Subject: Robot for surveying flooded mine workings

Hello,

Our institute surveys flooded mine galleries and settling ponds where we can't send people. We need an amphibious tracked survey robot, without a tether, that drives in from dry ground, crawls on the bottom and swims. We expect to order two a year.

It must fit through an opening 850 mm wide and 500 mm high with any aerial off, be no longer than 850 mm, and weigh no more than 55 kg. We lower it on a single hook, so allow for twice its weight. On land it should do 0.4 m/s, climb 1 in 6, turn on the spot and pass over 35 mm stones between its tracks. In still water we want 0.4 m/s, with powered diving and climbing, and an hour's swimming at full thrust on one charge.

It works to 10 m depth, sealed to IP68, in gritty and sometimes brackish water. Our site permit limits rated motor power to 600 W in all, and our chargers suit 25.2 V lithium packs. If the computer or the power fails in the water, it must come up by itself. A leak at a drive must not cost us the recordings. Anyone beside it must be able to stop all drives with one hand.

It carries our own instruments: a forward camera with a 66 mm barrel, 100 mm long; a scanning sonar and an acoustic modem, both 56 mm across, 87 and 179 mm tall, each with two M4 threads 28 mm apart in its foot; and a PC/104 computer with a 2.5 inch disk. Sonar and modem need open water above them.

I understand that you run a general engineering shop with machining, sheet work and welding, and have moulders, foundries, printing bureaus, plastics and foam firms and the usual catalogue suppliers within reach.

Regards,
Head of field surveys

# The design

**1. What the site asks for**

At the 55 kg limit, 1 in 6 takes 55 × 9.81 × 0.164 = 89 N, or 3.5 N m at each of two driven wheels of 79.6 mm pitch radius. Turning on the spot is harder, and sets the drives. Ten metres of water is 0.1 MPa. My tally of pieces comes to about 48 kg, or 51.5 with full ballast, so a 2 g hoist is up to about 1,010 N.

**2. Two dry compartments, one on the other**

One box would be simpler, but one bad track-drive seal would wet everything. The lower compartment holds track motors, batteries and contactors. The upper one holds computer, disk and tilt drive. Leads pass between them through glands in the deck. Together they measure 550 × 270 × 250 mm without their flanges.

The hull is welded from 5 mm 5052 sheet. Two ribs divide the floor into panels of at most 183 mm. As a clamped plate, such a panel sees 0.44 × 0.098 × 183² / 5² = 58 MPa. Without ribs the 260 mm width gives about 130 MPa, and 5052 softened by welding yields at roughly 65 to 90.

**3. Short ground contact, raised end wheels**

If the end wheels stood on the ground, 543 mm of belt would scrub sideways in a turn. At a friction of 1, with the weight shared by five wheels a side that stand 182 mm from the middle on average, that needs 540 × 0.182 / 0.425 × 0.0796 = 18.4 N m a side. Three road wheels a side, spanning 367 mm, stand 122 mm away on average and cut it to 12.4 N m. The belt under the end wheels then stands 36 mm up, which also helps it onto obstacles.

The drives give 12 N m rated and 18 peak at 60 rpm. One turn moves 25 teeth × 20 mm, so the speed is 0.5 m/s. The brake holds 0.15 × 120 = 18 N m.

**4. Motors end to end, bearings inside the wheels**

Two 143 mm motors on one axis need 286 mm; the hull is 260 inside. Offset motors would need chains or gears. So each motor's face stands 10 mm outside the wall in a turned lantern, which also holds the coupling, and the bearings sit inside the wheel. The belt's middle, 212.5 mm from centre, falls within the outer 6002 bearing, so that bearing takes nearly all of its pull.

Two lip seals run on a replaceable stainless hub, with a V-ring outside them against grit. The 32 N m coupling and the wheel key (52 MPa at peak torque) both carry 18 N m.

**5. Belt and running gear**

A polyurethane T20 belt with cleats doesn't rust and needs no oil; a steel-link track would do both, and add weight to float. A 29 mm toothless lane takes the 28 mm treads of the road wheels, so the teeth keep the belt in line.

Road wheels are acetal on stainless pins. Idlers run on flooded acetal bushes with 0.08 mm play. Four polyurethane springs behind the idler axle's blocks let it give to a blow.

**6. Two thrusters on one tilting shaft**

Separate thrusters for travel and depth mean at least three. With the track motors that is 300 + 3 × 130 = 690 W, over the permit. Two on a shaft that tilts 45 degrees each way leave 300 + 260 + about 4 W for tilting.

The pods' axes cross the shaft, so thrust doesn't twist it. Pods and fins out of balance ask for about 0.5 N m in air, plus seal friction, against 7 N m rated. The worm motor's 10 rpm through 30:70 gears gives 25 degrees a second, and the worm holds the angle. A slip hub set to 4.5 N m gives at 10.5 N m on the shaft, and so spares the worm. With 40 N at the end, the 17 mm journal sees 40 × 230 / 482 = 19 MPa.

**7. Floating, sinking and coming up**

Closed-cell foam under the canopy and on the rails adds lift high up. Steel plates on studs in the track frames trim it low down; each takes off 2 N in water. With eight plates I estimate 11 N of lift left, so it rises with no power. Sixteen more put about 20 N on the tracks for bottom work.

**8. Covers and seals**

Deck and lid each close on a 3.53 mm cord in a 2.7 mm groove, a squeeze of 24 percent. Their M5 screws stand outside the seal, under 50 mm apart: 36 and 28 of them. Tray screws go into blind bosses, so none pierces a pressure wall. Two anodes protect the hull's aluminium beside stainless parts.

**9. Supply, leads and stopping**

Two 25.2 V, 13 Ah packs hold 655 Wh. At 80 percent use, thrusters at 302 W and electronics at about 40 W run for 1.5 hours.

Tracks and thrusters have a contactor each. A 40 mm mushroom button above the canopy drops both. A leak or lost computer signal drops the tracks only; below 0.3 m the stop board then orders an ascent under thrust.

Each thruster lead is clipped to its fin, tied along the shaft and given one slack turn before its gland.

**10. Bought parts**

Servo motors, worm motor, thruster pods, couplings, bearings, seals, belts, glands, batteries and controllers are bought, as are all screws, in stainless.

**Making, at two a year**

Only the canopy needs a forming tool; no piece pays for a die or an injection mould.
- Hull, deck, trays, frames, fins: laser-cut, some bent. Seal faces are milled after welding.
- Bosses, pads, hubs, shafts, road wheels, cartridges: turned. Welded bosses and pads are faced and tapped in place, so weld distortion doesn't move their seats.
- Axle blocks and clamps: milled. Wheel rims: turned, then milled teeth. Tilt gear and pinion: turned and hobbed.
- Nozzles and propellers: sintered PA12, for their curved forms.
- Canopy: ASA sheet vacuum-formed over one raised tool, then routed.
- Rails and runners: sawn. Floats: milled or sawn foam.

**Assembly and service**

1. Weld hull, deck and lid; machine, coat and pressure-test.
2. Build the drive pods on the bench and screw them on from outside.
3. Fit batteries and lower trays.
4. Fit front axle, track frames, idlers, road wheels, belts, drive wheels, plates and skirts. The road wheels wait for the idlers, whose inner discs would miss getting past them by 2 mm.
5. Close the deck. Fit the upper trays with the tilt drive, push the shaft through, and slide its cartridges on from both ends.
6. Fit rails, lid, sensors, bumper, camera, thrusters, top float and canopy.

Packs are charged in place. Fuses and batteries are reached only by lifting the deck, which is slow.

**Check against the brief**

- Size: met; 744 long of 850, 758 over the nozzles of 850, 429 high over the lifting eye of 500.
- Mass: not shown yet. The specification carries 41.5 kg without dead weights; my tally with leads and eight plates is about 48, or 51.5 with all 24 plates. The 3.5 kg left must also cover the release, the disk's box and any heavier drop weight, whose masses have to be worked out. To be weighed.
- Hoist: to be proof-tested, with eye and welded lid. With all plates aboard the post sees 394 N × 112 mm / 785 mm³ = 56 MPa. The robot hangs about 23 degrees nose down. Before the test, the stress in the lid's softened weld, and what the 140 kg eye carries at that slant, must be worked out.
- 0.4 m/s on land, 1 in 6: met; 0.5 m/s, and 3.5 N m against 12.
- Turning on the spot: met on level ground, within the 18 N m peak. At 55 kg and a friction of 1 it takes 12.4 N m, just over the rated 12, so such turns must be short.
- 35 mm stones: met on hard ground over the whole 350 mm between the belts, with 42 under the hull and 36 under the track frames, their steel plates and the road wheels' hubs. That is with new belts: 1 mm of wear on the 6 mm cleats uses up the margin, so taller cleats or a wear limit must be settled before release. Frames that hang to 26 would miss by 9 mm in the last 15 mm beside each belt. Road wheels of 35 mm radius would leave their hubs at 34, so they have 37. The belt's path is then 1,599.3 mm, which the idlers' screws tighten to its 1,600. When an idler gives by the 6 mm left in its springs, the road wheel dips into the groove between its two rows of teeth, 5 mm clear of the bottom.
- 0.4 m/s in water: to be tested. Drag is about ½ × 1000 × 0.4² × 0.2 m² = 16 N, against an estimated 80 N of thrust.
- Diving and climbing: to be tested.
- An hour's swimming: met, 1.5 hours.
- IP68 at 10 m: to be tested. First the deck's stress must be calculated, as it also carries the load on the upper compartment.
- Grit and brackish water: to be tested, for wear of the flooded bushes and for corrosion of the idlers and of the thrusters' clamps and fins, which plastic bushes part from the hull and its anodes. If they corrode, they need anodes of their own.
- 600 W and 25.2 V: met, about 564 W.
- Coming up by itself: to be tested when trimmed to swim, as it rests on an estimated 11 N of lift. Missed with bottom ballast and no power: there is no drop weight. In the track frames the sixteen extra plates would fall on the belts, so their weight must hang flat under the hull, as a steel plate of about 465 × 250 × 4 mm in the 7 mm above the stones, on a release that current holds shut: losing power then sheds it and restores the 11 N. A pin must lock it on the hoist, and be drawn at the water. The release, its room and its lead have to be worked out.
- Recordings after a drive leak: missed in part. The disk stays dry if a track drive leaks, but if the lower compartment floods before the robot is up, it sinks and must be fetched. Missed for the tilt shaft, whose seals open into the disk's own compartment. The disk must go into a sealed box of its own, tight at 10 m, for which room has to be found. Can you fetch a sunken robot wherever you survey?
- One-hand stop: met; one push opens both contactors, and the button is at most 475 mm in from either side.
- Instruments: all fit, with a 66 mm bore for the camera and foot holes 28 mm apart, and sonar and modem stand through openings in the canopy, with open water above both. A whip that leans 20 degrees forward would cross about 60 mm above the sonar, so it stands upright, 81 mm behind the sonar's axis, and the canopy's slot runs aft past it.

Weak spots: full level thrust pitches the nose down by an estimated 13 to 18 degrees, so the controller must be set to limit level thrust to half. The 40 N left are still 2.5 times the drag at 0.4 m/s, and pitch the nose down by about 7 to 9 degrees. Each wheel rim hangs on one 4.5 mm disc web that flexes every turn, and needs an endurance test. With only 20 N on the tracks, bottom grip is light: 20 N at a friction of 1, against 16 N of drag at 0.4 m/s and 3 N for 1 in 6. So crawling on the bottom isn't shown, and a heavier drop weight or a lower speed has to be worked out for silt.

Two changes are not in the model that follows yet: the drop weight with its release, and the disk's sealed box. Both must be drawn in, and trimming plates taken off for what the release and the box cost in lift, to keep the 11 N once the weight has dropped, before we release it for making.

design.py (build123d, millimetres) builds the pieces and their assembly, and ends with product, the parts list, where each made piece names the folder of its shop programs. Its other words: bodies: what moves as one, the first standing still; joins: how the copies of a body hold; joints: a tree, each at 0 in the pose drawn; couples: gears, screws, belts and cables; cables: drawn only; order: each copy with the way it comes from, and how far; show: about six seconds of the product at work; yearly: how many are made in a year; spec: the ratings, loads, sizes and flows of such a product; drives: what moves each axis. Part 1 of 4:

FILE: design.py
"""Amphibious tracked survey robot: two sealed compartments, two tracks, two thrusters on one tilting shaft."""
import math

from build123d import *

# x runs across, y aft from the idler axle, z up from the ground. Sizes in x are from the centre plane.

SIDES = (1, -1)  # the +x side, then the -x side
PITCH = {3: 0.5, 4: 0.7, 5: 0.8, 6: 1, 8: 1.25, 10: 1.5, 12: 1.5, 16: 1.5, 20: 1, 22: 1.5}  # ISO threads; from M12 on, the fittings' fine ones
CLEAR = {3: 3.4, 4: 4.5, 5: 5.5, 6: 6.6, 8: 9}  # ISO 273 clearance holes
INSIDE_CORNER = 4.2  # of milled outlines
EDGE_BREAK = 0.3  # cut edges that a hand meets are chamfered by this much, or tumbled; they are drawn square

# ---- Lower compartment
HULL_L, HULL_W, HULL_H = 550, 270, 250
HULL_Y0, HULL_Z0 = 38, 42
WALL, HULL_BEND = 5, 8
HULL_X, HULL_Y = HULL_W / 2, HULL_Y0 + HULL_L / 2
FLOOR_Z, WALL_Z = HULL_Z0 + WALL, 184
FLANGE_T, FLANGE_OUT, FLANGE_IN, CORNER = 8, 19, 7, 10
DECK_T = 6  # deck and lid
DECK_Z = WALL_Z + FLANGE_T + DECK_T  # top of the deck
CORD, GROOVE_W, GROOVE_D, GROOVE_R = 3.53, 4.8, 2.7, 18  # face groove for 3.53 O-ring cord
SCREW_OUT, SCREW_PITCH = 11, 50  # the lids' screws stand outside the seal
RIB_Y, RIB_FLOOR, RIB_SIDE, RIB_SNIPE = (213, 395), 35, 12, 8
BOSS = (16, 13, 6, 11.5)  # diameter, height, thread and its depth: bosses keep screw holes out of the pressure walls
STUD_BOSS, FRAME_BOSS = (26, 6, 10, 21), (20, 25, 8, 20)
STUD_SPIGOT = (20, 23)  # diameter and length: the stud boss has most of its blind thread inside the hull
ANODE, ANODE_SEAT, ANODE_X, ANODE_Z = (45, 14), 8, 60, 89  # two sacrificial discs on bosses at the stern
SPIGOT, SPIGOT_PLAY = 10, 0.2  # each boss and pad stands with its spigot in a laser-cut hole, and is welded tight all round

# ---- Upper compartment
UPPER_W, UPPER_L, UPPER_Y0 = 170, 440, 52
UPPER_X, UPPER_Y1, UPPER_Y = UPPER_W / 2, UPPER_Y0 + UPPER_L, UPPER_Y0 + UPPER_L / 2
LID_Z = HULL_Z0 + HULL_H  # top of the lid
UPPER_Z = LID_Z - DECK_T - FLANGE_T  # top of the walls
DECK_GLANDS = [(-48, 182, 16), (-16, 182, 12), (14, 182, 12), (44, 182, 12)]  # drive power, logic supply, CAN bus, signals
DECK_PLUG, LID_PLUG, LID_GLAND = (14, 572), (-45, 165), (45, 165)
DECK_FITTINGS = {"Charge socket": (52, 572, 12), "Main switch": (58, 534, 12), "Relief valve": (20, 534, 16)}  # x, y, thread: at the open stern
STOP_AT, NECK_D, NECK_BORE, NECK_SPIGOT, NECK_THREAD = (96, 560), 30, 20, 26, (22, 14)  # the tube that carries the stop button
STOP_HEAD, STOP_RISE, STOP_TOP = (40, 19), 39, 393  # the mushroom stands out of the canopy behind the crown
CAMERA_GLAND, THRUSTER_GLAND = (66, 240), (431, 261)  # (x, z) in the front wall, (y, z) in the side walls
STERN_Z, STERN_X = 240, {"Depth sensor": 20, "Modem gland": -18, "Attitude gland": 52}

# ---- Tracks
AXLE_Z, WHEELBASE = 125, 543
BELT_X0, BELT_W = 175, 75
BELT_PITCH, BELT_TEETH, WHEEL_TEETH = 20, 80, 25  # T20, ISO 17396
TOOTH_H, TOOTH_ROOT, TOOTH_TIP, CORD_LINE = 5, 10.15, 6.5, 1.43  # T20 tooth; the cords lie CORD_LINE outside the wheel
BELT_T, CLEAT_H, CLEAT_ROOT, CLEAT_TIP = 5, 6, 16, 11
PITCH_R = WHEEL_TEETH * BELT_PITCH / (2 * math.pi)
BELT_X, LANE = BELT_X0 + BELT_W / 2, 29  # the teeth leave a smooth lane in the middle for the road wheels
RIM_R, RIM_BORE, RIM_W = PITCH_R - CORD_LINE, 134, BELT_W + 2
RIM_X0, RIM_X1 = BELT_X0 - 1, BELT_X0 + BELT_W + 1
RIM_ROW, RIM_WAIST, RIM_SCREW_R, SPOKES = 23, 70, 72, 5  # two rows of teeth with a silt groove between them
GAP_R, GAP_DEPTH, GAP_FLANK = 4.2, 7.5, 20  # T20 gap with a round root
DISC_D, DISC_T, DISC_HOLE, DISC_HOLE_R, RING_T = 164, 3, 26, 46, 2
DISH_D, DISH = 124, 1.5  # the discs are dished, and so have a raised edge
DISC_STEP = 3  # height of the spigot for the rim, on the discs' inner face
DISC_WEB = DISC_STEP + DISC_T - DISH  # carries the overhung rim
SPIGOT_FIT = 0.04  # play of the turned spigots in their bores
HUB_PILOT, HUB_FLANGE, HUB_SCREW_R = 30, 56, 22
IDLER_FLANGE_T, DRIVE_FLANGE_T = 7, 6  # the hubs' flanges behind the discs
AXLE_D, JOURNAL_D, IDLER_X0, IDLER_X1 = 20, 17, 163, 236  # cold-drawn bar
BUSH = (19, 16, 25)  # outside, length and flange of the bushes of idlers and tilt shaft
THRUST_WASHER, AXLE_WASHER = (17, 30, 3), (6.6, 22, 2)  # bore, outside, thickness: the idler's bushes run between them
PIN_D, PIN_SPIGOT, PIN_FLANGE, PIN_THREAD, PIN_WASHER = 16, 12, (24, 4), (8, 17), (8.4, 21, 4)  # the road wheels' pins, flanged against the frame
BLOCK_X, BLOCK_T, BLOCK_R, BLOCK_HUMP, BLOCK_BACK, BLOCK_EAR, BLOCK_H, STUD_Z = 115, 25, 24, 15, -2, -12, 98, 36
RECOIL, RECOIL_PRELOAD = (10.5, 25, 20), 1  # ISO 10069 springs behind the blocks' ears, 250 N/mm each: the idlers give to a blow or a stone
RECOIL_WASHER, THIN_NUT = (10.5, 30, 2.5), (10, 16, 5)  # the springs' seats; ISO 4035: thread, across flats, height
ROAD_R, ROAD_Y0, ROAD_TREAD, ROAD_HUB = 37, 88, LANE - 1, 12  # the tread runs between the two rows of teeth, which guide the belt
ROAD_Z = CLEAT_H + BELT_T + ROAD_R
TRACK_Y = WHEELBASE / 2
ROAD_Y = (ROAD_Y0, TRACK_Y, WHEELBASE - ROAD_Y0)
FRAME_X, FRAME_T, FRAME_BEND, FRAME_Z0, FRAME_L, SHELF_L, SHELF_X = HULL_X + FRAME_BOSS[1], 5, 8, 36, 410, 300, 205
FRAME_WINDOW = (170, 78, 116)  # length, height, z of its middle
MOUNTS = [(TRACK_Y + k * 122, z) for z in (96, 156) for k in (-1, 1)]
RUNNER_T, RUNNER_W, RUNNER_X, RUNNER_Y = 10, 20, 187, (-120, 0, 120)
SHELF_Z = AXLE_Z + RIM_R - TOOTH_H - RUNNER_T
SKIRT_X, SKIRT_T, SKIRT_Z0, SKIRT_Z1, SKIRT_L = RIM_X1 + 2, 2, 13, 84, 404
WEIGHT_D, WEIGHT_T = 36, 9
DEAD_WEIGHT, DEAD_Z, DEAD_STUD = (96, 40, 8), 56, 28  # steel plates on studs between the road wheels
DEAD_STACKS = {(ROAD_Y[0] + ROAD_Y[1]) / 2: 1, (ROAD_Y[1] + ROAD_Y[2]) / 2: 3}  # y, plates: it swims level, and rises by itself; four more on each stack set it on the bottom

# ---- Drive pods
MOTOR_X, MOTOR_PILOT, MOTOR_SCREW_R, MOTOR_WEB = 145, 28, 17.5, 4  # face of the 42 mm planetary gearhead
MOTOR_L, MOTOR_PLUGS = 143, (138.5, 127.5, 110)  # from that face: sockets of encoder, brake and brushes
POD_PILOT, POD_SCREW_R, POD_D, POD_ROOM, POD_X1 = 50, 33, 78, 44, 190
POD_PAD, POD_SPIGOT, LANTERN_FLANGE, CARTRIDGE_FLANGE, CARTRIDGE_NOSE = 14, 60, 10, 6, 48  # the pad is faced and bored after welding
POD_RINGS = (53, 47)  # bores of the two O-rings, cord 2
SMALL_CORD, SMALL_GROOVE = 2, (2.8, 1.5)  # width and depth of the face groove for it
BEARING, SEAL, V_RING = (15, 32, 9), (25, 35, 7), (35, 4, 6)  # 6002; DIN 3760, running on the hub; V-35A: shaft, height, fitted width
BEARING_X, SEAL_X, INNER_RING = (191, 209), (220, 228), 20.4
COUPLING_X, COUPLING_D, COUPLING_L, COUPLING_HUB, COUPLING_BORES, SHAFT_X0 = 152, 34, 33, 12, (12, 14), 170.5
COUPLING_TONGUE, COUPLING_SCREW = (9, 5.5), (11, 5)  # width and height; how far a hub's clamp screw lies beside the axis, and its head's seat above it
LANTERN_FOOT, ACCESS_FLAT, ACCESS_THREAD, ACCESS_SEAL = 17, 34, 11.5, (8.7, 14, 1)  # a key reaches the motor hub's screw through a plugged M8 hole in the lantern's foot
CAP_D, CAP_T, CAP_RING, CAP_SEAL = 29, 5, 22, (6.7, 10, 1)  # the cap clamps the hub against the bearing, and seals its bore
WHEEL_KEY, COUPLING_KEY = (5, 28, 235), (5, 16, 179.5)  # DIN 6885: width, length, x of its middle

# ---- Tilt and thrusters
TILT_Y, TILT_Z, TILT, TILT_LIMIT = 345, 246, 32, 45
THRUSTER_X, TILT_D, TILT_END, FIN_SCREW_X = 326, 15, 296, (271, 287)
TILT_LAND, TILT_MIDDLE, TILT_LEAD, TILT_KEY = 17, 20, (258, 261), (6, 32, 10)  # the shaft steps down outward, so that no edge meets a seal's lip
TILT_SEAL, END_FLOAT = (TILT_LAND, 28, 7), 0.2  # DIN 3760
GLAND_D, GLAND_PAD, GLAND_SPIGOT, GLAND_PILOT = 50, 8, 46, 26  # two pads, bored in line after welding, carry the shaft's cartridges
GLAND_FLANGE, GLAND_NOSE, GLAND_X1, GLAND_SCREW_R, GLAND_RING = 5, 32, 112, 20, 29
MODULE, GEAR_TEETH, PINION_TEETH, GEAR_X, GEAR_W, BACKLASH = 1, 70, 30, 19, 10, 0.08
QUILL, QUILL_L, QUILL_ROOM = 30, 39, 32  # the shaft alone carries the gear, whose quill passes freely through the motor's bracket
QUILL_SCREW = (5, 44.5, -45)  # its set screw: thread, distance from the gear's face, angle from the key
PINION_Y, WORM_SHAFT, WORM_SHAFT_L, WORM_PILOT, WORM_KEY = TILT_Y - MODULE * (GEAR_TEETH + PINION_TEETH) / 2, 10, 34, 16, (3, 20, 18)
SLIP_D, SLIP_SEAT, SLIP_LINING, SLIP_FLANGE = 26, 20, 1, 2  # the pinion is pinched between the linings of a slip hub, and gives at 10.5 N m on the tilt shaft
SLIP_PACK, SLIP_NUT, SLIP_TAIL = 3, (24, 5), (18, 7)  # pressure plate with disc springs; the nut's flats and height; diameter and length of the hub's end
STOP_R, STOP_PIN, STOP_SLOT, PIN_GRIP = 26, (8, 18), 9.5, 0.02  # the pin's hole in the gear is reamed PIN_GRIP tight
BRACKET_X, BRACKET_T, BRACKET_BEND, BRACKET_Y, BRACKET_TOP, BRACKET_FOOT = 10, 5, 7.5, (248, 398), 282, -28  # the tilt drive's bracket
BRACKET_SCREWS, BRACKET_SLIDE = [(-19, 322), (-19, 390)], 1.5  # its slots set the gears' backlash
BRACKET_SKIM = 0.5  # its foot is milled square to the web
RING_D, RING_HUB, RING_GAP, READER = 45.8, (40, 18), 0.2, (25, 35, 12)  # the encoder's ring sits on the gear, its reader on the bracket
WORM_SCREWS = [(u, v) for u in (-35, 13) for v in (-15, 15)]
READER_SCREWS = [(RING_D / 2 + RING_GAP + 17, v) for v in (-14, 14)]
POD_R, POD_TAIL, POD_NOSE, NOZZLE_SCREW_R = 24, -20, 70, 18  # along the thruster, from the tilt shaft
CLAMP_W, CLAMP_R, CLAMP_LUG, CLAMP_EAR, PINCH_X, SLIT = 24, 29, 64, (42, 18), 35, 1.5
NOZZLE_D, NOZZLE_BORE, NOZZLE_MOUTH, NOZZLE_END, NOZZLE_HUB_T = 106, 92, -14, -56, 4
PROP_D, PROP_PITCH, PROP_Z, PROP_HUB, PROP_PIN_Z = 89, 70, -39, (23, 20), -31
FIN_T, FIN_X0, FIN_X1, FIN_X2, FIN_LEAD, FIN_TRAIL, FIN_HEEL = 5, 255, 296, 371, 146, 94, -12
LEAD_D, LEAD_ARCH = 5, (72, 70)  # the thruster's lead arches over to the fin: height above the pod's axis, and where along it it comes down
CLIP_X, CLIP_AHEAD, CLIP_W, CLIP_T, CLIP_REACH, CLIP_END = 266, 47, 10, 1.2, 10.5, 15.5  # a P-clip holds it there, out of the propeller's reach
TIE_X, TIE_ANGLE, TIE, TIE_HEAD = (222, 160), -30, (4.8, 1.3), (5.6, 8, 7.9)  # it is tied along the shaft, ahead and below, across the track

# ---- Superstructure
RAIL, RAIL_WALL, RAIL_X, RAIL_Y = 25, 2, 126, (-24, 580)
RAIL_Z = DECK_Z + BOSS[1]
RAIL_SCREW_Y, BUMPER_SCREW_Y, SIDE_FLOAT_SCREW_Y = (55, 285, 569), (-15, 6), (110, 230)
BUMPER_T, BUMPER_X, BUMPER_BACK, BUMPER_SHOULDER, BUMPER_NOSE, BUMPER_FLAT = 8, 139, 16, -26, -112, 56
CAMERA_Z, CAMERA_Y, CAMERA_R, CAMERA_L = 278, -88, 33, 100
BEZEL_SCREWS = (31.3, 6, 3)  # radius, count, head
SADDLE_Y, SADDLE_T, SADDLE_R, SADDLE_FOOT, SADDLE_SCREW_X, SADDLE_EAR, SADDLE_PINCH = -28, 12, 39, 50, 35, (52, 18), 45
SADDLE_BASE = (84, 6)  # the foot's two lugs, bolted through the bumper
SONAR, SONAR_TOP, MODEM, MODEM_TOP, SENSOR_D = (0, 103), 395, (-62, 548), 393, 56
SONAR_SLOT = (67, SENSOR_D + 12)  # the canopy's opening runs aft from the sonar, past the whip: between centres, width
PLATE_T, PLATE_SCREW, SENSOR_SCREW = 3, 37, 14
ANTENNA, ANTENNA_RAKE, ANTENNA_KNUCKLE, ANTENNA_L = (0, 184), 0, 20, 242  # upright, to leave the water above the sonar open
POST_Y, POST_D, POST_TOP = 408, 20, 393
POST_FOOT = (56, 5, 17)  # diameter, rim and height of the cone that spreads a slanting lift into the lid
FLOAT_KNEE, FLOAT_BACK = 300, 512  # the top float fills the canopy, and tapers ahead of its knee: it lifts the centre of buoyancy
FLOAT_STEPS = ((16, 100, 130, 164), (26, 100, 115, 155), (36, 100, 99, 145), (46, 100, 80, 133), (56, 130, 76, 121),
               (65, 160, 71, 107), (73, 196, 66, 93), (80, 196, 42, 77), (86, 240, 36, 58))  # top, y of its front, half width there and from the knee on
FLOAT_NOTCH, FLOAT_CORNER = (116, 196), 10  # width and y of its end: room for sonar, whip and the lid's fittings
FLOAT_RELIEF, FLOAT_SEAT, FLOAT_BAY = (16, 7), 67, (76, 40)  # width and depth of the grooves over the lid's screw heads; height of the screws' seats; the attitude sensor's bay
ATTITUDE, ATTITUDE_Y, ATTITUDE_EARS, ATTITUDE_SCREW = (36, 30, 18), 466, (68, 3), 26  # on top of the float, far from motors and heavy leads
FLOAT_SCREWS = [(0, 220), *[(s * ATTITUDE_SCREW, ATTITUDE_Y) for s in SIDES]]
SIDE_FLOAT = (36, 284, 45)
CANOPY_T, CANOPY_RIM, CANOPY_FOOT = 2.5, 257, 254
CANOPY_ROWS = [(-70, 186, 300, 1.7), (0, 190, 323, 1.75), (100, 200, 365, 1.9), (200, 207, 383, 2.2), (320, 213, 391, 2.5),
               (420, 215, 392, 2.7), (520, 215, 390, 2.9), (620, 212, 384, 3)]  # y, half width, crown, fullness
HOOD_R, HOOD_RISE, HOOD_BLEND, HOOD_END = 51, 0.1, 7, 200  # the brow over the camera
CANOPY_FRONT, CANOPY_BACK, CANOPY_CORNER = -58, 606, 50
CANOPY_BROW = [(46, -52), (110, -30), (163, -10), (183, 16), (195, 52), (218, 140)]  # its front edge from above
VENTS, VENT = (-12, 12, 36, 60), (548, 70, 12)  # x of each; y, length, width
STRUT_T, STRUT_W, STRUT_BEND = 3, 20, 4
STRUTS = {"Front": (BUMPER_SCREW_Y[1], 30), "Rear": (RAIL_SCREW_Y[2], 34)}  # y of the foot, reach to the canopy's screw
CUSHION, CANOPY_SCREW_HOLE = (11, 2.5), 5.5  # rubber washers on both sides of the canopy: diameter, thickness

# ---- Equipment
TRAY_T, CLINCH_HOLE = 3, 6.4
LOW_TRAY_Z, TOP_TRAY_Z = FLOOR_Z + BOSS[1] + TRAY_T, DECK_Z + BOSS[1] + TRAY_T  # their upper faces
TRAYS = {  # half width, y from, y to, screws
    "Power tray": (116, 80, 208, [(s * 106, y) for s in SIDES for y in (92, 196)]),
    "Drive tray": (100, 410, 512, [(s * 90, y) for s in SIDES for y in (422, 500)]),
    "Computer tray": (72, 63, 165, [(s * 61, y) for s in SIDES for y in (76, 152)]),
    "Tilt tray": (72, 198, 456, [(61, 311), *[(s * x, y) for s in SIDES for x, y in ((61, 209), (61, 378), (20, 446))]])}
MODULES = {  # tray, length, width, height, (x, y, turn) of each copy, sockets on top
    "Main fuse": ("Power tray", 60, 28, 22, [(-64, 178, 0)], [(-12, -6), (-12, 6), (12, 6), (12, -6), (0, 6), (0, -6)]),
    "Track contactor": ("Power tray", 60, 36, 36, [(0, 178, 0)], [(-12, 8), (12, 8), (0, -10)]),
    "Thruster contactor": ("Power tray", 60, 26, 30, [(64, 148, 0)], [(-12, 6), (12, 6), (-12, -6), (12, -6)]),
    "Bus block": ("Power tray", 60, 28, 18, [(64, 178, 0)], [(u, v) for v in (6, -6) for u in (-12, 0, 12)]),
    "Converter": ("Power tray", 90, 50, 20, [(48, 107, 0)], [(26, 15), (-26, -12), (0, -12)]),
    "Servo amplifier": ("Drive tray", 90, 60, 20, [(48, 461, 90), (-48, 461, 90)], [(-26, 0), (26, 14), (26, 0), (26, -14), (-8, 20), (-8, -20), (8, 20), (8, -20)]),
    "Charge diode": ("Drive tray", 60, 22, 14, [(0, 461, 90)], [(12, 0), (-12, 0)]),
    "Thruster controller": ("Tilt tray", 60, 34, 14, [(48, 418, 90), (-48, 418, 90)], [(-13, 8), (-13, -8), (13, 0)]),
    "Tilt driver": ("Tilt tray", 60, 36, 14, [(-50, 250, 90)], [(-13, 9), (-13, -9), (0, 0), (13, 9), (13, -9), (0, -12)]),
    "Radio modem": ("Tilt tray", 80, 32, 14, [(54, 262, 90)], [(-22, 0), (22, 0)])}
SOCKET = (10, 9, 6)
BATTERY, BATTERY_X, BATTERY_Y, BAR_SCREW_Y = (108, 150, 70), 66, 306, (276, 336)
BATTERY_PLUGS = [(0, -62), (-12, 66), (12, 66), (-12, 52), (12, 52)]  # power; bus in and out; on/off in and out
BAR, PAD_T, PAD_SQUEEZE = (200, 84), 6, 2
BAR_Z = FLOOR_Z + BATTERY[2] + PAD_T - PAD_SQUEEZE
CRADLE, CRADLE_SCREW_Y = (254, 166), (244, 368)
BOARD, BOARD_AT, BOARD_HOLES, BOARD_LIFT = (84, 60, 1.6), (-50, 116), (76, 52), 8
BOARD_PLUGS = {"J1": (-24, -22), "J2": (-8, -22), "J3": (8, -22), "J4": (-22, 22), "J5": (-6, 22), "J6": (10, 22), "J8": (26, 22)}  # no two alike, so no lead fits another's socket
COMPUTER_Y, COMPUTER_LIFT = 114, 16
COMPUTER, COMPUTER_HOLES = (95.89, 90.17, 1.6), [(42.86, -40), (42.86, 40), (-42.86, -36.2), (-42.86, 37.47)]  # PC/104
DISK_HOLES = [(s * 30.86, k * 38.3) for s in SIDES for k in SIDES]  # SFF-8201, 2.5 inch
COMPUTER_PLUGS = [*[(x, y) for y in (30, -30) for x in (-28, -14, 0, 14, 28)], (36, 10)]
LEAK_SENSORS = [(0, 64, FLOOR_Z), (-12, 566, FLOOR_Z), (0, 470, DECK_Z)]

RAIL_SPOTS = [(s * RAIL_X, y) for s in SIDES for y in RAIL_SCREW_Y]
FLOOR_BOSSES = [*TRAYS["Power tray"][3], *TRAYS["Drive tray"][3], *[(0, y) for y in BAR_SCREW_Y + CRADLE_SCREW_Y]]
DECK_BOSSES = [*TRAYS["Computer tray"][3], *TRAYS["Tilt tray"][3], *RAIL_SPOTS, *[(MODEM[0] + k * PLATE_SCREW, MODEM[1]) for k in SIDES]]
LID_BOSSES = [*[(SONAR[0] + k * PLATE_SCREW, SONAR[1]) for k in SIDES], *FLOAT_SCREWS]
ANODE_BOSSES = [(s * ANODE_X, ANODE_Z) for s in SIDES]
STUD_BOSSES = [(s * BLOCK_X, AXLE_Z + k * STUD_Z) for s in SIDES for k in SIDES]

SLEEVE_D, SLEEVE_WALL = 10, 1.5  # tubes that take the screws' preload through hollow rails, foam and the gap between the batteries
SLEEVES = {"Rail sleeve": RAIL - RAIL_WALL, "Float sleeve": FLOAT_SEAT - BOSS[1], "Battery sleeve": BAR_Z - LOW_TRAY_Z}

UP, DOWN = (Align.CENTER, Align.CENTER, Align.MIN), (Align.CENTER, Align.CENTER, Align.MAX)
FLIP = Rot(180, 0, 0)


def bevelled(points):
    """Corners (r, z) of a turned outline; a third number chamfers that corner."""
    out = []
    for k, p in enumerate(points):
        for q in (points[k - 1], points[(k + 1) % len(points)]) if len(p) > 2 else ():
            step = p[2] / math.dist(p[:2], q[:2])
            out.append((p[0] + (q[0] - p[0]) * step, p[1] + (q[1] - p[1]) * step))
        out += [p] * (len(p) == 2)
    return out


# ---- Turned outlines: (outside, inside), each from its lowest z to its highest; z is x on the robot, but for the bosses, post and neck
def boss_outline(d, high, spigot=SPIGOT, bore=0, foot=WALL):
    r = (spigot - SPIGOT_PLAY) / 2
    return [(r, -foot, 0.5), (r, 0), (d / 2, 0), (d / 2, high)], [(bore / 2, -foot), (bore / 2, high)] * (bore > 0)


POST = [*boss_outline(*POST_FOOT[:2])[0], (POST_D / 2, POST_FOOT[2]), (POST_D / 2, POST_TOP - LID_Z)], []
NECK_H = STOP_TOP - STOP_RISE - DECK_Z
NECK = boss_outline(NECK_D, NECK_H, NECK_SPIGOT, NECK_BORE)
WEIGHT = [(WEIGHT_D / 2, 0, 0.5), (WEIGHT_D / 2, WEIGHT_T, 0.5)], [(CLEAR[8] / 2, 0), (CLEAR[8] / 2, WEIGHT_T)]
CAP = [(CAP_D / 2, 0), (CAP_D / 2, CAP_T, 1)], [(CLEAR[6] / 2, 0), (CLEAR[6] / 2, CAP_T)]
RIM = ([(RIM_R, 0, 0.5), (RIM_R, RIM_ROW), (RIM_WAIST, RIM_ROW), (RIM_WAIST, RIM_W - RIM_ROW), (RIM_R, RIM_W - RIM_ROW), (RIM_R, RIM_W, 0.5)],
       [(RIM_BORE / 2, 0, 0.5), (RIM_BORE / 2, RIM_W, 0.5)])
PILOT_R, IDLER_SEAT, DRIVE_SEAT = (HUB_PILOT - SPIGOT_FIT) / 2, RIM_X0 + DISC_STEP, RIM_X1 - DISC_STEP  # the seats: where the discs lie on their hubs
IDLER_HUB = ([(PILOT_R, IDLER_X0, 1), (PILOT_R, IDLER_SEAT), (HUB_FLANGE / 2, IDLER_SEAT, 0.5), (HUB_FLANGE / 2, IDLER_SEAT + IDLER_FLANGE_T, 0.5),
              (13, IDLER_SEAT + IDLER_FLANGE_T), (13, IDLER_X1, 0.5)], [(BUSH[0] / 2, IDLER_X0, 0.4), (BUSH[0] / 2, IDLER_X1, 0.4)])
HUB_X0, HUB_X1, HUB_BACK = BEARING_X[1] + BEARING[2], DRIVE_SEAT + DISC_WEB + 0.5, DRIVE_SEAT - DRIVE_FLANGE_T
CARTRIDGE_X1 = HUB_BACK - V_RING[2]
LAND_R, LAND_X = SEAL[0] / 2 - 0.01, (HUB_X0 + 4, CARTRIDGE_X1 + 1)  # ground; a cone leads it into the seals
DRIVE_HUB = ([(INNER_RING / 2, HUB_X0), (LAND_R, LAND_X[0]), (LAND_R, LAND_X[1]), (V_RING[0] / 2, LAND_X[1], 0.5), (V_RING[0] / 2, HUB_BACK), (HUB_FLANGE / 2, HUB_BACK, 0.5),
              (HUB_FLANGE / 2, DRIVE_SEAT, 0.5), (PILOT_R, DRIVE_SEAT), (PILOT_R, HUB_X1, 0.5)], [(BEARING[0] / 2, HUB_X0, 0.5), (BEARING[0] / 2, HUB_X1, 0.3)])
AXLE_END, AXLE_SHOULDER = IDLER_X1 + 1.3, IDLER_X0 - 1 - THRUST_WASHER[2]
AXLE = [(JOURNAL_D / 2 - 0.02, -AXLE_END, 0.6), (JOURNAL_D / 2 - 0.02, -AXLE_SHOULDER), (AXLE_D / 2, -AXLE_SHOULDER, 0.3),
        (AXLE_D / 2, AXLE_SHOULDER, 0.3), (JOURNAL_D / 2 - 0.02, AXLE_SHOULDER), (JOURNAL_D / 2 - 0.02, AXLE_END, 0.6)], []
PIN_X0 = FRAME_X + FRAME_T
PIN_R, PIN_FOOT, PIN_X1 = PIN_D / 2 - 0.08, (PIN_SPIGOT - SPIGOT_PLAY) / 2, PIN_X0 + PIN_FLANGE[1]
ROAD_PIN = [(PIN_FOOT, FRAME_X + 1, 0.5), (PIN_FOOT, PIN_X0), (PIN_FLANGE[0] / 2, PIN_X0, 0.3), (PIN_FLANGE[0] / 2, PIN_X1, 0.5), (PIN_R, PIN_X1), (PIN_R, SKIRT_X, 0.5)], []
TREAD_X = (BELT_X - ROAD_TREAD / 2, BELT_X + ROAD_TREAD / 2)
ROAD_WHEEL = ([(ROAD_HUB, PIN_X1 + 0.3, 0.5), (ROAD_HUB, TREAD_X[0]), (ROAD_R, TREAD_X[0], 1.5), (ROAD_R, TREAD_X[1], 1.5), (ROAD_HUB, TREAD_X[1]), (ROAD_HUB, SKIRT_X - 0.3, 0.5)],
              [(PIN_D / 2, PIN_X1 + 0.3, 0.8), (PIN_D / 2, SKIRT_X - 0.3, 0.5)])
POD_SEAT = HULL_X + POD_PAD
POD_X0, POD_WAIST = POD_SEAT - 10, (POD_SEAT + LANTERN_FOOT, POD_X1 - LANTERN_FLANGE, 27)  # the waist: from, to, radius
LANTERN = ([((POD_PILOT - SPIGOT_FIT) / 2, POD_X0, 0.8), ((POD_PILOT - SPIGOT_FIT) / 2, POD_SEAT), (POD_D / 2, POD_SEAT, 0.5), (POD_D / 2, POD_WAIST[0]),
            (POD_WAIST[2], POD_WAIST[0]), (POD_WAIST[2], POD_WAIST[1]), (POD_D / 2, POD_WAIST[1]), (POD_D / 2, POD_X1, 0.5)],
           [(POD_ROOM / 2, POD_X0, 0.5), (POD_ROOM / 2, MOTOR_X), (MOTOR_PILOT / 2, MOTOR_X, 0.3), (MOTOR_PILOT / 2, MOTOR_X + MOTOR_WEB),
            (POD_ROOM / 2, MOTOR_X + MOTOR_WEB), (POD_ROOM / 2, POD_X1, 0.4)])
CLIP_GROOVE, RIB_BORE = (BEARING_X[0] - 1.3, BEARING_X[0], 33.7), 28  # DIN 472, 32; the rib parts the bearings from the seals
POD_X2 = POD_X1 + CARTRIDGE_FLANGE
CARTRIDGE = ([((POD_ROOM - SPIGOT_FIT) / 2, POD_X1 - 4, 0.5), ((POD_ROOM - SPIGOT_FIT) / 2, POD_X1), (POD_D / 2, POD_X1, 0.5), (POD_D / 2, POD_X2, 0.5),
              (CARTRIDGE_NOSE / 2, POD_X2), (CARTRIDGE_NOSE / 2, CARTRIDGE_X1, 0.5)],
             [(BEARING[1] / 2, POD_X1 - 4, 0.6), (BEARING[1] / 2, HUB_X0), (RIB_BORE / 2, HUB_X0), (RIB_BORE / 2, SEAL_X[0]), (SEAL[1] / 2, SEAL_X[0]), (SEAL[1] / 2, CARTRIDGE_X1, 0.8)])
SHAFT_X1 = HUB_X1 - 1  # ends inside the hub, so that the cap bears on the hub alone
SEAT_R, STUB_R = BEARING[0] / 2, COUPLING_BORES[1] / 2
TIGHT_R, SLIDE_R = SEAT_R + 0.005, SEAT_R - 0.005  # m5 under the bearings, h6 under the hub
DRIVE_SHAFT = [(STUB_R - 0.01, SHAFT_X0, 0.5), (STUB_R - 0.01, COUPLING_X + COUPLING_L), (TIGHT_R, COUPLING_X + COUPLING_L), (TIGHT_R, BEARING_X[0] + BEARING[2]),
               (9.5, BEARING_X[0] + BEARING[2]), (9.5, BEARING_X[1]), (TIGHT_R, BEARING_X[1]), (TIGHT_R, BEARING_X[1] + BEARING[2]),
               (SLIDE_R, BEARING_X[1] + BEARING[2]), (SLIDE_R, SHAFT_X1, 1)], []
GLAND_X0, GLAND_SEAT = UPPER_X - WALL, UPPER_X + GLAND_PAD
TILT_SHOULDER, TILT_SEAL_X = GLAND_X0 - 1 - END_FLOAT, (GLAND_X1 - 15, GLAND_X1 - 7.5)  # the shoulders run against the bushes' flanges
TILT_R, TILT_LAND_R, TILT_MIDDLE_R = TILT_D / 2 - 0.015, TILT_LAND / 2 - 0.015, TILT_MIDDLE / 2 - 0.02
TILT_HALF = [(TILT_MIDDLE_R, TILT_SHOULDER, 0.3), (TILT_LAND_R, TILT_SHOULDER), (TILT_LAND_R, TILT_LEAD[0]), (TILT_R, TILT_LEAD[1]), (TILT_R, TILT_END, 1)]
TILT_SHAFT = [(r, -z, *chamfer) for r, z, *chamfer in TILT_HALF[::-1]] + TILT_HALF, []
TILT_CARTRIDGE = ([((GLAND_PILOT - SPIGOT_FIT) / 2, GLAND_X0, 0.5), ((GLAND_PILOT - SPIGOT_FIT) / 2, GLAND_SEAT), (GLAND_D / 2, GLAND_SEAT, 0.5),
                   (GLAND_D / 2, GLAND_SEAT + GLAND_FLANGE, 0.5), (GLAND_NOSE / 2, GLAND_SEAT + GLAND_FLANGE), (GLAND_NOSE / 2, GLAND_X1, 0.3)],
                  [(BUSH[0] / 2, GLAND_X0, 0.4), (BUSH[0] / 2, TILT_SEAL_X[0]), (TILT_SEAL[1] / 2, TILT_SEAL_X[0]), (TILT_SEAL[1] / 2, GLAND_X1, 0.5)])


def gear_outline(teeth, hub, bore):
    """hub: the corners (r, z) beyond the teeth."""
    tip = MODULE * (teeth + 2) / 2
    outside = [(tip, 0), (tip, GEAR_W), *hub]
    return outside, [(bore / 2, 0, 0.8), (bore / 2, outside[-1][1], 0.4)]


RING_X, QUILL_R = BRACKET_X - 2, (QUILL - SPIGOT_FIT) / 2
GEAR = gear_outline(GEAR_TEETH, [(QUILL_R, GEAR_W), (QUILL_R, GEAR_W + QUILL_L, 0.5)], TILT_MIDDLE)
PINION = gear_outline(PINION_TEETH, [], SLIP_SEAT)

# ---- Middle lines of the bent pieces, in the piece's X and Z
HULL_LINE = [(k * (HULL_L - WALL) / 2, z) for k, z in ((-1, WALL_Z - HULL_Z0), (-1, WALL / 2), (1, WALL / 2), (1, WALL_Z - HULL_Z0))]
FRAME_LINE = [(FRAME_Z0, FRAME_T / 2), (SHELF_Z - FRAME_T / 2, FRAME_T / 2), (SHELF_Z - FRAME_T / 2, SHELF_X - FRAME_X)]
BRACKET_LINE = [(BRACKET_FOOT, BRACKET_T / 2 - BRACKET_SKIM), (BRACKET_X + BRACKET_T / 2, BRACKET_T / 2 - BRACKET_SKIM), (BRACKET_X + BRACKET_T / 2, BRACKET_TOP - TOP_TRAY_Z)]


# ======== Shared features
def circle_of(r, count, start=0):
    return [(r * math.cos(math.radians(start + 360 * k / count)), r * math.sin(math.radians(start + 360 * k / count))) for k in range(count)]


def closed(outline):
    """Outside and inside of a turned outline, as one loop."""
    outside, inside = outline
    return outside + (inside or [(0, outside[0][1]), (0, outside[-1][1])])[::-1]


def half_section(points):
    with BuildSketch(Plane.XZ) as section:
        with BuildLine():
            Polyline(*bevelled(points), close=True)
        make_face()
    return section.sketch


def bent_section(line, thickness, radius):
    with BuildSketch(Plane.XZ) as section:
        with BuildLine():
            edges = []
            for side in (1, -1):
                legs = [(Vector(*b) - Vector(*a)).normalized() for a, b in zip(line, line[1:])]
                normals = [Vector(-v.Y, v.X) * side * thickness / 2 for v in legs]
                corners = [(a + b) / (1 + a.normalized().dot(b.normalized())) for a, b in zip([normals[0], *normals], [*normals, normals[-1]])]
                radii = [radius + thickness * (a.cross(b).Z * side < 0) for a, b in zip(legs, legs[1:])]
                edges.append([Vector(*p) + c for p, c in zip(line, corners)])
                FilletPolyline(*edges[-1], radius=radii if len(radii) > 1 else radii[0])
            Line(edges[0][0], edges[1][0])
            Line(edges[0][-1], edges[1][-1])
        make_face()
    return section.sketch


def holes(spots, d):
    """Round holes in the sketch being drawn."""
    with Locations(*spots):
        Circle(d / 2, mode=Mode.SUBTRACT)


def drill(plane, spots, d, depth):
    """Holes that go down from a plane of the part being built."""
    with Locations(*[plane.location * Pos(*p) for p in spots]):
        Cylinder(d / 2, depth, align=DOWN, mode=Mode.SUBTRACT)


def tap_blind(plane, spots, d, depth):
    drill(plane, spots, d, depth)
    drill(plane, spots, d - PITCH[d], depth + 2 * PITCH[d])


def face_up(z):
    return Plane.XY.offset(z)


def face_down(z):
    return Plane((0, 0, z), (1, 0, 0), (0, 0, -1))


def ring_groove(plane, bore):
    """Face groove for a small O-ring of that bore."""
    with BuildSketch(plane) as groove:
        Circle((bore + SMALL_CORD + SMALL_GROOVE[0]) / 2)
        Circle((bore + SMALL_CORD - SMALL_GROOVE[0]) / 2, mode=Mode.SUBTRACT)
    extrude(groove.sketch, -SMALL_GROOVE[1], mode=Mode.SUBTRACT)


def turned(outline):
    with BuildPart() as piece:
        revolve(half_section(closed(outline)), Axis.Z)
    return piece.part


def sleeve(name):
    with BuildPart() as tube:
        with BuildSketch():
            Circle(SLEEVE_D / 2)
            holes([(0, 0)], SLEEVE_D - 2 * SLEEVE_WALL)
        extrude(amount=SLEEVES[name])
    return tube.part


def lid_screws(width, length):
    """Screws round a compartment of that size, evenly spaced."""
    x, y = width / 2 + SCREW_OUT, length / 2 + SCREW_OUT
    nx, ny = math.ceil(2 * x / SCREW_PITCH), math.ceil(2 * y / SCREW_PITCH)
    return [(-x + 2 * x * i / nx, -y + 2 * y * j / ny) for i in range(nx + 1) for j in range(ny + 1) if i in (0, nx) or j in (0, ny)]


def moved(spots, y):
    return [(p[0], p[1] - y) for p in spots]


# ======== Hull
def make_hull_tray():
    with BuildPart() as tray:
        extrude(bent_section(HULL_LINE, WALL, HULL_BEND), HULL_X - WALL, both=True)
        drill(face_up(WALL), [(y - HULL_Y, -x) for x, y in FLOOR_BOSSES], SPIGOT, WALL)
        drill(Plane.YZ.offset(WALL - HULL_L / 2), [(x, z - HULL_Z0) for x, z in STUD_BOSSES], STUD_SPIGOT[0], WALL)
        drill(Plane.YZ.offset(HULL_L / 2), [(x, z - HULL_Z0) for x, z in ANODE_BOSSES], SPIGOT, WALL)
    return tray.part


def make_hull_side():
    with BuildPart() as side:
        with BuildSketch() as plate:
            with Locations((HULL_Y0, HULL_Z0)):
                Rectangle(HULL_L, WALL_Z - HULL_Z0, align=(Align.MIN, Align.MIN))
            fillet(plate.vertices().group_by(Axis.Y)[0], HULL_BEND + WALL)
            holes([(WHEELBASE, AXLE_Z)], POD_SPIGOT)
            holes(MOUNTS, SPIGOT)
        extrude(amount=WALL)
    return side.part


def make_hull_rib():
    inner, high = HULL_X - WALL, WALL_Z - FLOOR_Z
    with BuildPart() as rib:
        with BuildSketch() as plate:
            Rectangle(2 * inner, high, align=(Align.CENTER, Align.MIN))
            chamfer(plate.vertices().group_by(Axis.Y)[0], RIB_SNIPE)  # clears the seam, and lets bilge water pass
            with Locations((0, RIB_FLOOR)):
                RectangleRounded(2 * (inner - RIB_SIDE), 2 * high, 20, align=(Align.CENTER, Align.MIN), mode=Mode.SUBTRACT)
        extrude(amount=WALL)
    return rib.part


def flange(width, length):
    with BuildPart() as frame:
        with BuildSketch():
            RectangleRounded(width + 2 * FLANGE_OUT, length + 2 * FLANGE_OUT, CORNER)
            RectangleRounded(width - 2 * FLANGE_IN, length - 2 * FLANGE_IN, GROOVE_R - FLANGE_IN, mode=Mode.SUBTRACT)
            holes(lid_screws(width, length), 5)
        extrude(amount=FLANGE_T)
        with BuildSketch(face_up(FLANGE_T)):
            RectangleRounded(width + GROOVE_W, length + GROOVE_W, GROOVE_R + GROOVE_W / 2)
            RectangleRounded(width - GROOVE_W, length - GROOVE_W, GROOVE_R - GROOVE_W / 2, mode=Mode.SUBTRACT)
        extrude(amount=-GROOVE_D, mode=Mode.SUBTRACT)
    return frame.part


def make_hull_flange():
    return flange(HULL_W, HULL_L)


def make_upper_flange():
    return flange(UPPER_W, UPPER_L)


DECK_PORTS = [(x, y - HULL_Y, d) for x, y, d in [*DECK_GLANDS, (*DECK_PLUG, 12), *DECK_FITTINGS.values()]]
LID_PORTS = [(x, y - UPPER_Y, 12) for x, y in (LID_PLUG, LID_GLAND, ANTENNA)]
FRONT_PORTS, REAR_PORTS = [(*CAMERA_GLAND, 12)], [(x, STERN_Z, 12) for x in STERN_X.values()]


def cover(width, length, ports):
    with BuildPart() as plate:
        with BuildSketch():
            RectangleRounded(width + 2 * FLANGE_OUT, length + 2 * FLANGE_OUT, CORNER)
            holes(lid_screws(width, length), CLEAR[5])
            for x, y, d in ports:
                holes([(x, y)], d)
        extrude(amount=DECK_T)
    return plate.part


def make_deck():
    return cover(HULL_W, HULL_L, [*DECK_PORTS, *[(*p, SPIGOT) for p in moved(DECK_BOSSES, HULL_Y)], (STOP_AT[0], STOP_AT[1] - HULL_Y, NECK_SPIGOT)])


def make_lid():
    return cover(UPPER_W, UPPER_L, [*LID_PORTS, *[(*p, SPIGOT) for p in moved([*LID_BOSSES, (0, POST_Y)], UPPER_Y)]])


def make_upper_side():
    with BuildPart() as side:
        with BuildSketch():
            with Locations((UPPER_Y0, DECK_Z)):
                Rectangle(UPPER_L, UPPER_Z - DECK_Z, align=(Align.MIN, Align.MIN))
            holes([(TILT_Y, TILT_Z)], GLAND_SPIGOT)
            holes([THRUSTER_GLAND], 12)
        extrude(amount=WALL)
    return side.part


def upper_end(ports):
    with BuildPart() as end:
        with BuildSketch():
            with Locations((0, DECK_Z)):
                Rectangle(UPPER_W - 2 * WALL, UPPER_Z - DECK_Z, align=(Align.CENTER, Align.MIN))
            holes([p[:2] for p in ports], 12)
        extrude(amount=WALL)
    return end.part


def make_upper_front():
    return upper_end(FRONT_PORTS)


def make_upper_rear():
    return upper_end(REAR_PORTS)


def tapped_boss(d, high, thread, depth, spigot=SPIGOT, foot=WALL):
    with BuildPart() as piece:
        revolve(half_section(closed(boss_outline(d, high, spigot, foot=foot))), Axis.Z)
        tap_blind(face_up(high), [(0, 0)], thread, depth)
    return piece.part


def make_boss():
    return tapped_boss(*BOSS)


def make_stud_boss():
    return tapped_boss(*STUD_BOSS, *STUD_SPIGOT)


def make_frame_boss():
    return tapped_boss(*FRAME_BOSS)


POST_THREAD = 16


def make_lifting_post():
    with BuildPart() as post:
        revolve(half_section(closed(POST)), Axis.Z)
        tap_blind(face_up(POST_TOP - LID_Z), [(0, 0)], 8, POST_THREAD)  # DIN 580 M8
    return post.part


def make_stop_neck():
    thread, depth = NECK_THREAD
    with BuildPart() as neck:
        revolve(half_section(closed(NECK)), Axis.Z)
        tap_blind(face_up(NECK_H), [(0, 0)], thread, depth)
    return neck.part


# ======== Tracks
RIM_SCREWS, RIM_THREAD, HUB_SCREWS, END_THREAD = circle_of(RIM_SCREW_R, SPOKES), 10, circle_of(HUB_SCREW_R, SPOKES, 180), 13
GAP_CENTRE = RIM_R - GAP_DEPTH + GAP_R


def gap_points(beyond):
    """One flank of a tooth gap on +X: where it leaves the round root, and its end beyond the rim."""
    a = math.radians(GAP_FLANK)
    root = (GAP_CENTRE - GAP_R * math.sin(a), GAP_R * math.cos(a))
    return root, (RIM_R + beyond, root[1] + (RIM_R + beyond - root[0]) * math.tan(a))


def make_wheel_rim():
    (rx, ry), (mx, my) = gap_points(2)
    with BuildSketch() as gap:
        with BuildLine():
            ThreePointArc((rx, -ry), (GAP_CENTRE - GAP_R, 0), (rx, ry))
            Polyline((rx, ry), (mx, my), (mx, -my), (rx, -ry))
        make_face()
    with BuildPart() as rim:
        revolve(half_section(closed(RIM)), Axis.Z)
        with BuildSketch():
            with PolarLocations(0, WHEEL_TEETH, 180):
                add(gap.sketch)
        extrude(amount=RIM_W, mode=Mode.SUBTRACT)
        tap_blind(face_up(RIM_W), RIM_SCREWS, 4, RIM_THREAD)
        tap_blind(face_down(0), RIM_SCREWS, 4, RIM_THREAD)
    return rim.part


def disc_sketch(bore):
    with BuildSketch() as plate:
        Circle(DISC_D / 2)
        holes([(0, 0)], bore)
        holes(circle_of(DISC_HOLE_R, SPOKES), DISC_HOLE)
        holes(RIM_SCREWS, CLEAR[4])
        holes(HUB_SCREWS, CLEAR[5])
    return plate.sketch


DISC_SPIGOT = RIM_BORE - SPIGOT_PLAY


def make_wheel_disc():
    """The rim lies against z = 0, the hub against z = -DISC_STEP."""
    with BuildPart() as disc:
        extrude(disc_sketch(HUB_PILOT).moved(Pos(0, 0, -DISC_STEP)), DISC_T + DISC_STEP)
        with BuildSketch():
            Circle(DISC_D)
            holes([(0, 0)], DISC_SPIGOT)
        extrude(amount=-DISC_STEP, mode=Mode.SUBTRACT)
        drill(face_up(DISC_T), [(0, 0)], DISH_D, DISH)
    return disc.part


def make_guide_ring():
    with BuildPart() as ring:
        with BuildSketch():
            Circle(DISC_D / 2)
            holes([(0, 0)], RIM_BORE)
            holes(RIM_SCREWS, CLEAR[4])
        extrude(amount=RING_T)
    return ring.part


def make_idler_hub():
    with BuildPart() as hub:
        revolve(half_section(closed(IDLER_HUB)), Axis.Z)
        drill(face_up(IDLER_SEAT + IDLER_FLANGE_T), HUB_SCREWS, 5, IDLER_FLANGE_T)
    return hub.part


def make_drive_hub():
    with BuildPart() as hub:
        revolve(half_section(closed(DRIVE_HUB)), Axis.Z)
        drill(face_up(DRIVE_SEAT), HUB_SCREWS, 5, DRIVE_FLANGE_T)
        keyway(BEARING[0], WHEEL_KEY[0], HUB_X0, HUB_X1)
    return hub.part


def make_wheel_cap():
    with BuildPart() as cap:
        revolve(half_section(closed(CAP)), Axis.Z)
        ring_groove(face_down(0), CAP_RING)
    return cap.part


def rod(outline, low=(6, END_THREAD)):
    """A turned rod with M6 in its high end; low is the thread in its other end, and its depth."""
    with BuildPart() as piece:
        revolve(half_section(closed(outline)), Axis.Z)
        tap_blind(face_up(outline[0][-1][1]), [(0, 0)], 6, END_THREAD)
        tap_blind(face_down(outline[0][0][1]), [(0, 0)], *low)
    return piece.part


def make_idler_axle():
    return rod(AXLE)


def make_road_pin():
    return rod(ROAD_PIN, PIN_THREAD)


def make_road_wheel():
    return turned(ROAD_WHEEL)


AXLE_BORE, EAR_BORE = AXLE_D + 0.1, 10.5  # the ears slide on the plain shanks of the tension screws

def make_axle_block():
    """X points aft, Y up."""
    with BuildPart() as block:
        with BuildSketch() as side:
            Circle(BLOCK_R)
            with Locations((BLOCK_EAR, 0)):
                Rectangle(BLOCK_R, BLOCK_H, align=(Align.MIN, Align.CENTER))
            split(bisect_by=Plane.YZ.offset(BLOCK_BACK), keep=Keep.BOTTOM)
            Circle(BLOCK_HUMP)
            fillet([v for v in side.vertices() if min(abs(v.X - BLOCK_EAR), abs(v.X - BLOCK_BACK)) < 0.01 and abs(v.Y) < BLOCK_R], INSIDE_CORNER)
            holes([(0, 0)], AXLE_BORE)
        extrude(amount=BLOCK_T)
        nose = Plane((-BLOCK_R, 0, BLOCK_T / 2), (0, 1, 0), (-1, 0, 0))
        drill(nose, [(k * STUD_Z, 0) for k in SIDES], EAR_BORE, BLOCK_R)
        drill(nose, [(0, 0)], 6, BLOCK_R)
    return block.part


PIN_HOLES = [(ROAD_Z, y - TRACK_Y) for y in ROAD_Y]
STUD_HOLES = [(DEAD_Z, y + k * DEAD_STUD - TRACK_Y) for y in DEAD_STACKS for k in SIDES]


def make_track_frame():
    """X points up, Y along the track, Z outboard."""
    shoulder = SHELF_Z - FRAME_T - FRAME_BEND - 12
    with BuildPart() as frame:
        extrude(bent_section(FRAME_LINE, FRAME_T, FRAME_BEND), FRAME_L / 2, both=True)
        with BuildSketch():
            half = [(FRAME_Z0, FRAME_L / 2 - 10), (FRAME_Z0 + 10, FRAME_L / 2), (ROAD_Z + 18, FRAME_L / 2), (shoulder, SHELF_L / 2), (SHELF_Z + 1, SHELF_L / 2)]
            Polygon(*[(u, -v) for u, v in half], *half[::-1], align=None)
            with Locations((FRAME_WINDOW[2], 0)):
                RectangleRounded(FRAME_WINDOW[1], FRAME_WINDOW[0], 20, mode=Mode.SUBTRACT)
        extrude(amount=SHELF_X, mode=Mode.INTERSECT)
        drill(face_up(FRAME_T), [(z, y - TRACK_Y) for y, z in MOUNTS], CLEAR[8], FRAME_T)
        drill(face_up(FRAME_T), PIN_HOLES, PIN_SPIGOT, FRAME_T)
        drill(face_up(FRAME_T), STUD_HOLES, 8, FRAME_T)
        drill(Plane.YZ.offset(SHELF_Z), [(y, RUNNER_X - FRAME_X) for y in RUNNER_Y], 4, FRAME_T)
    return frame.part


def make_skirt():
    with BuildPart() as skirt:
        with BuildSketch():
            with Locations((0, SKIRT_Z0)):
                RectangleRounded(SKIRT_L, SKIRT_Z1 - SKIRT_Z0, 14, align=(Align.CENTER, Align.MIN))
            holes([(y - TRACK_Y, ROAD_Z) for y in ROAD_Y], CLEAR[6])
        extrude(amount=SKIRT_T)
    return skirt.part


RUNNER_RAMP, RUNNER_SINK = 45, 9.6


def make_runner():
    ramp = RUNNER_T * math.tan(math.radians(RUNNER_RAMP))
    with BuildPart() as runner:
        with BuildSketch(Plane.XZ):
            Polygon((-SHELF_L / 2, 0), (SHELF_L / 2, 0), (SHELF_L / 2 - ramp, RUNNER_T), (ramp - SHELF_L / 2, RUNNER_T), align=None)
        extrude(amount=RUNNER_W / 2, both=True)
        with Locations(*[(y, 0, RUNNER_T) for y in RUNNER_Y]):
            CounterSinkHole(CLEAR[4] / 2, RUNNER_SINK / 2, counter_sink_angle=90)
    return runner.part


def make_trim_weight():
    return turned(WEIGHT)


def make_dead_weight():
    with BuildPart() as plate:
        with BuildSketch():
            RectangleRounded(*DEAD_WEIGHT[:2], 10)
            holes([(k * DEAD_STUD, 0) for k in SIDES], CLEAR[8])
        extrude(amount=DEAD_WEIGHT[2])
    return plate.part


# ======== Drive pods
POD_SCREWS, CARTRIDGE_SCREWS, POD_THREAD, MOTOR_SCREWS = circle_of(POD_SCREW_R, 4, 45), circle_of(POD_SCREW_R, 4), 9.5, circle_of(MOTOR_SCREW_R, 4)
KEY_DEPTH, KEY_RISE = {3: 1.8, 4: 2.5, 5: 3, 6: 3.5}, {3: 1.4, 4: 1.8, 5: 2.3, 6: 2.8}  # DIN 6885: into the shaft, into the hub


def pad(d, high, spigot, bore, spots, thread, depth):
    """A seat for a housing, with blind threads outside its O-ring."""
    with BuildPart() as piece:
        revolve(half_section(closed(boss_outline(d, high, spigot, bore))), Axis.Z)
        tap_blind(face_up(high), spots, thread, depth)
    return piece.part


POD_PAD_SIZES = POD_D, POD_PAD, POD_SPIGOT, POD_PILOT, POD_SCREWS, 5, POD_THREAD


def make_pod_pad():
    return pad(*POD_PAD_SIZES)


ACCESS, ACCESS_DEPTH = Plane((ACCESS_FLAT, COUPLING_SCREW[0], COUPLING_X + COUPLING_HUB / 2), (0, 1, 0), (1, 0, 0)), 21


def make_motor_lantern():
    with BuildPart() as lantern:
        revolve(half_section(closed(LANTERN)), Axis.Z)
        ring_groove(face_down(POD_SEAT), POD_RINGS[0])
        ring_groove(face_up(POD_X1), POD_RINGS[1])
        drill(face_up(POD_X1), POD_SCREWS, CLEAR[5], POD_X1 - POD_SEAT)
        drill(face_up(POD_X1), CARTRIDGE_SCREWS, 5, LANTERN_FLANGE)
        drill(face_up(MOTOR_X + MOTOR_WEB), MOTOR_SCREWS, CLEAR[4], MOTOR_WEB)
        with Locations((ACCESS_FLAT, 0, POD_SEAT)):
            Box(POD_D, POD_D, LANTERN_FOOT, align=(Align.MIN, Align.CENTER, Align.MIN), mode=Mode.SUBTRACT)
        drill(ACCESS, [(0, 0)], 8, ACCESS_THREAD)
        drill(ACCESS, [(0, 0)], 8 - PITCH[8], ACCESS_DEPTH)
    return lantern.part


def make_bearing_cartridge():
    with BuildPart() as cartridge:
        revolve(half_section(closed(CARTRIDGE)), Axis.Z)
        drill(face_up(CLIP_GROOVE[1]), [(0, 0)], CLIP_GROOVE[2], CLIP_GROOVE[1] - CLIP_GROOVE[0])
        drill(face_up(POD_X2), POD_SCREWS + CARTRIDGE_SCREWS, CLEAR[5], CARTRIDGE_FLANGE)
    return cartridge.part


def key_seat(radius, width, length, middle):
    """A shaft's keyway on +X, in the part being built."""
    with BuildSketch(Plane.YZ.offset(radius - KEY_DEPTH[width])) as slot:
        with Locations((0, middle)):
            SlotOverall(length, width, rotation=90)
    extrude(slot.sketch, width, mode=Mode.SUBTRACT)


def keyway(bore, width, z0, z1):
    """A hub's keyway on +X, in the part being built."""
    with Locations((0, 0, z0)):
        Box(bore / 2 + KEY_RISE[width], width, z1 - z0, align=(Align.MIN, Align.CENTER, Align.MIN), mode=Mode.SUBTRACT)
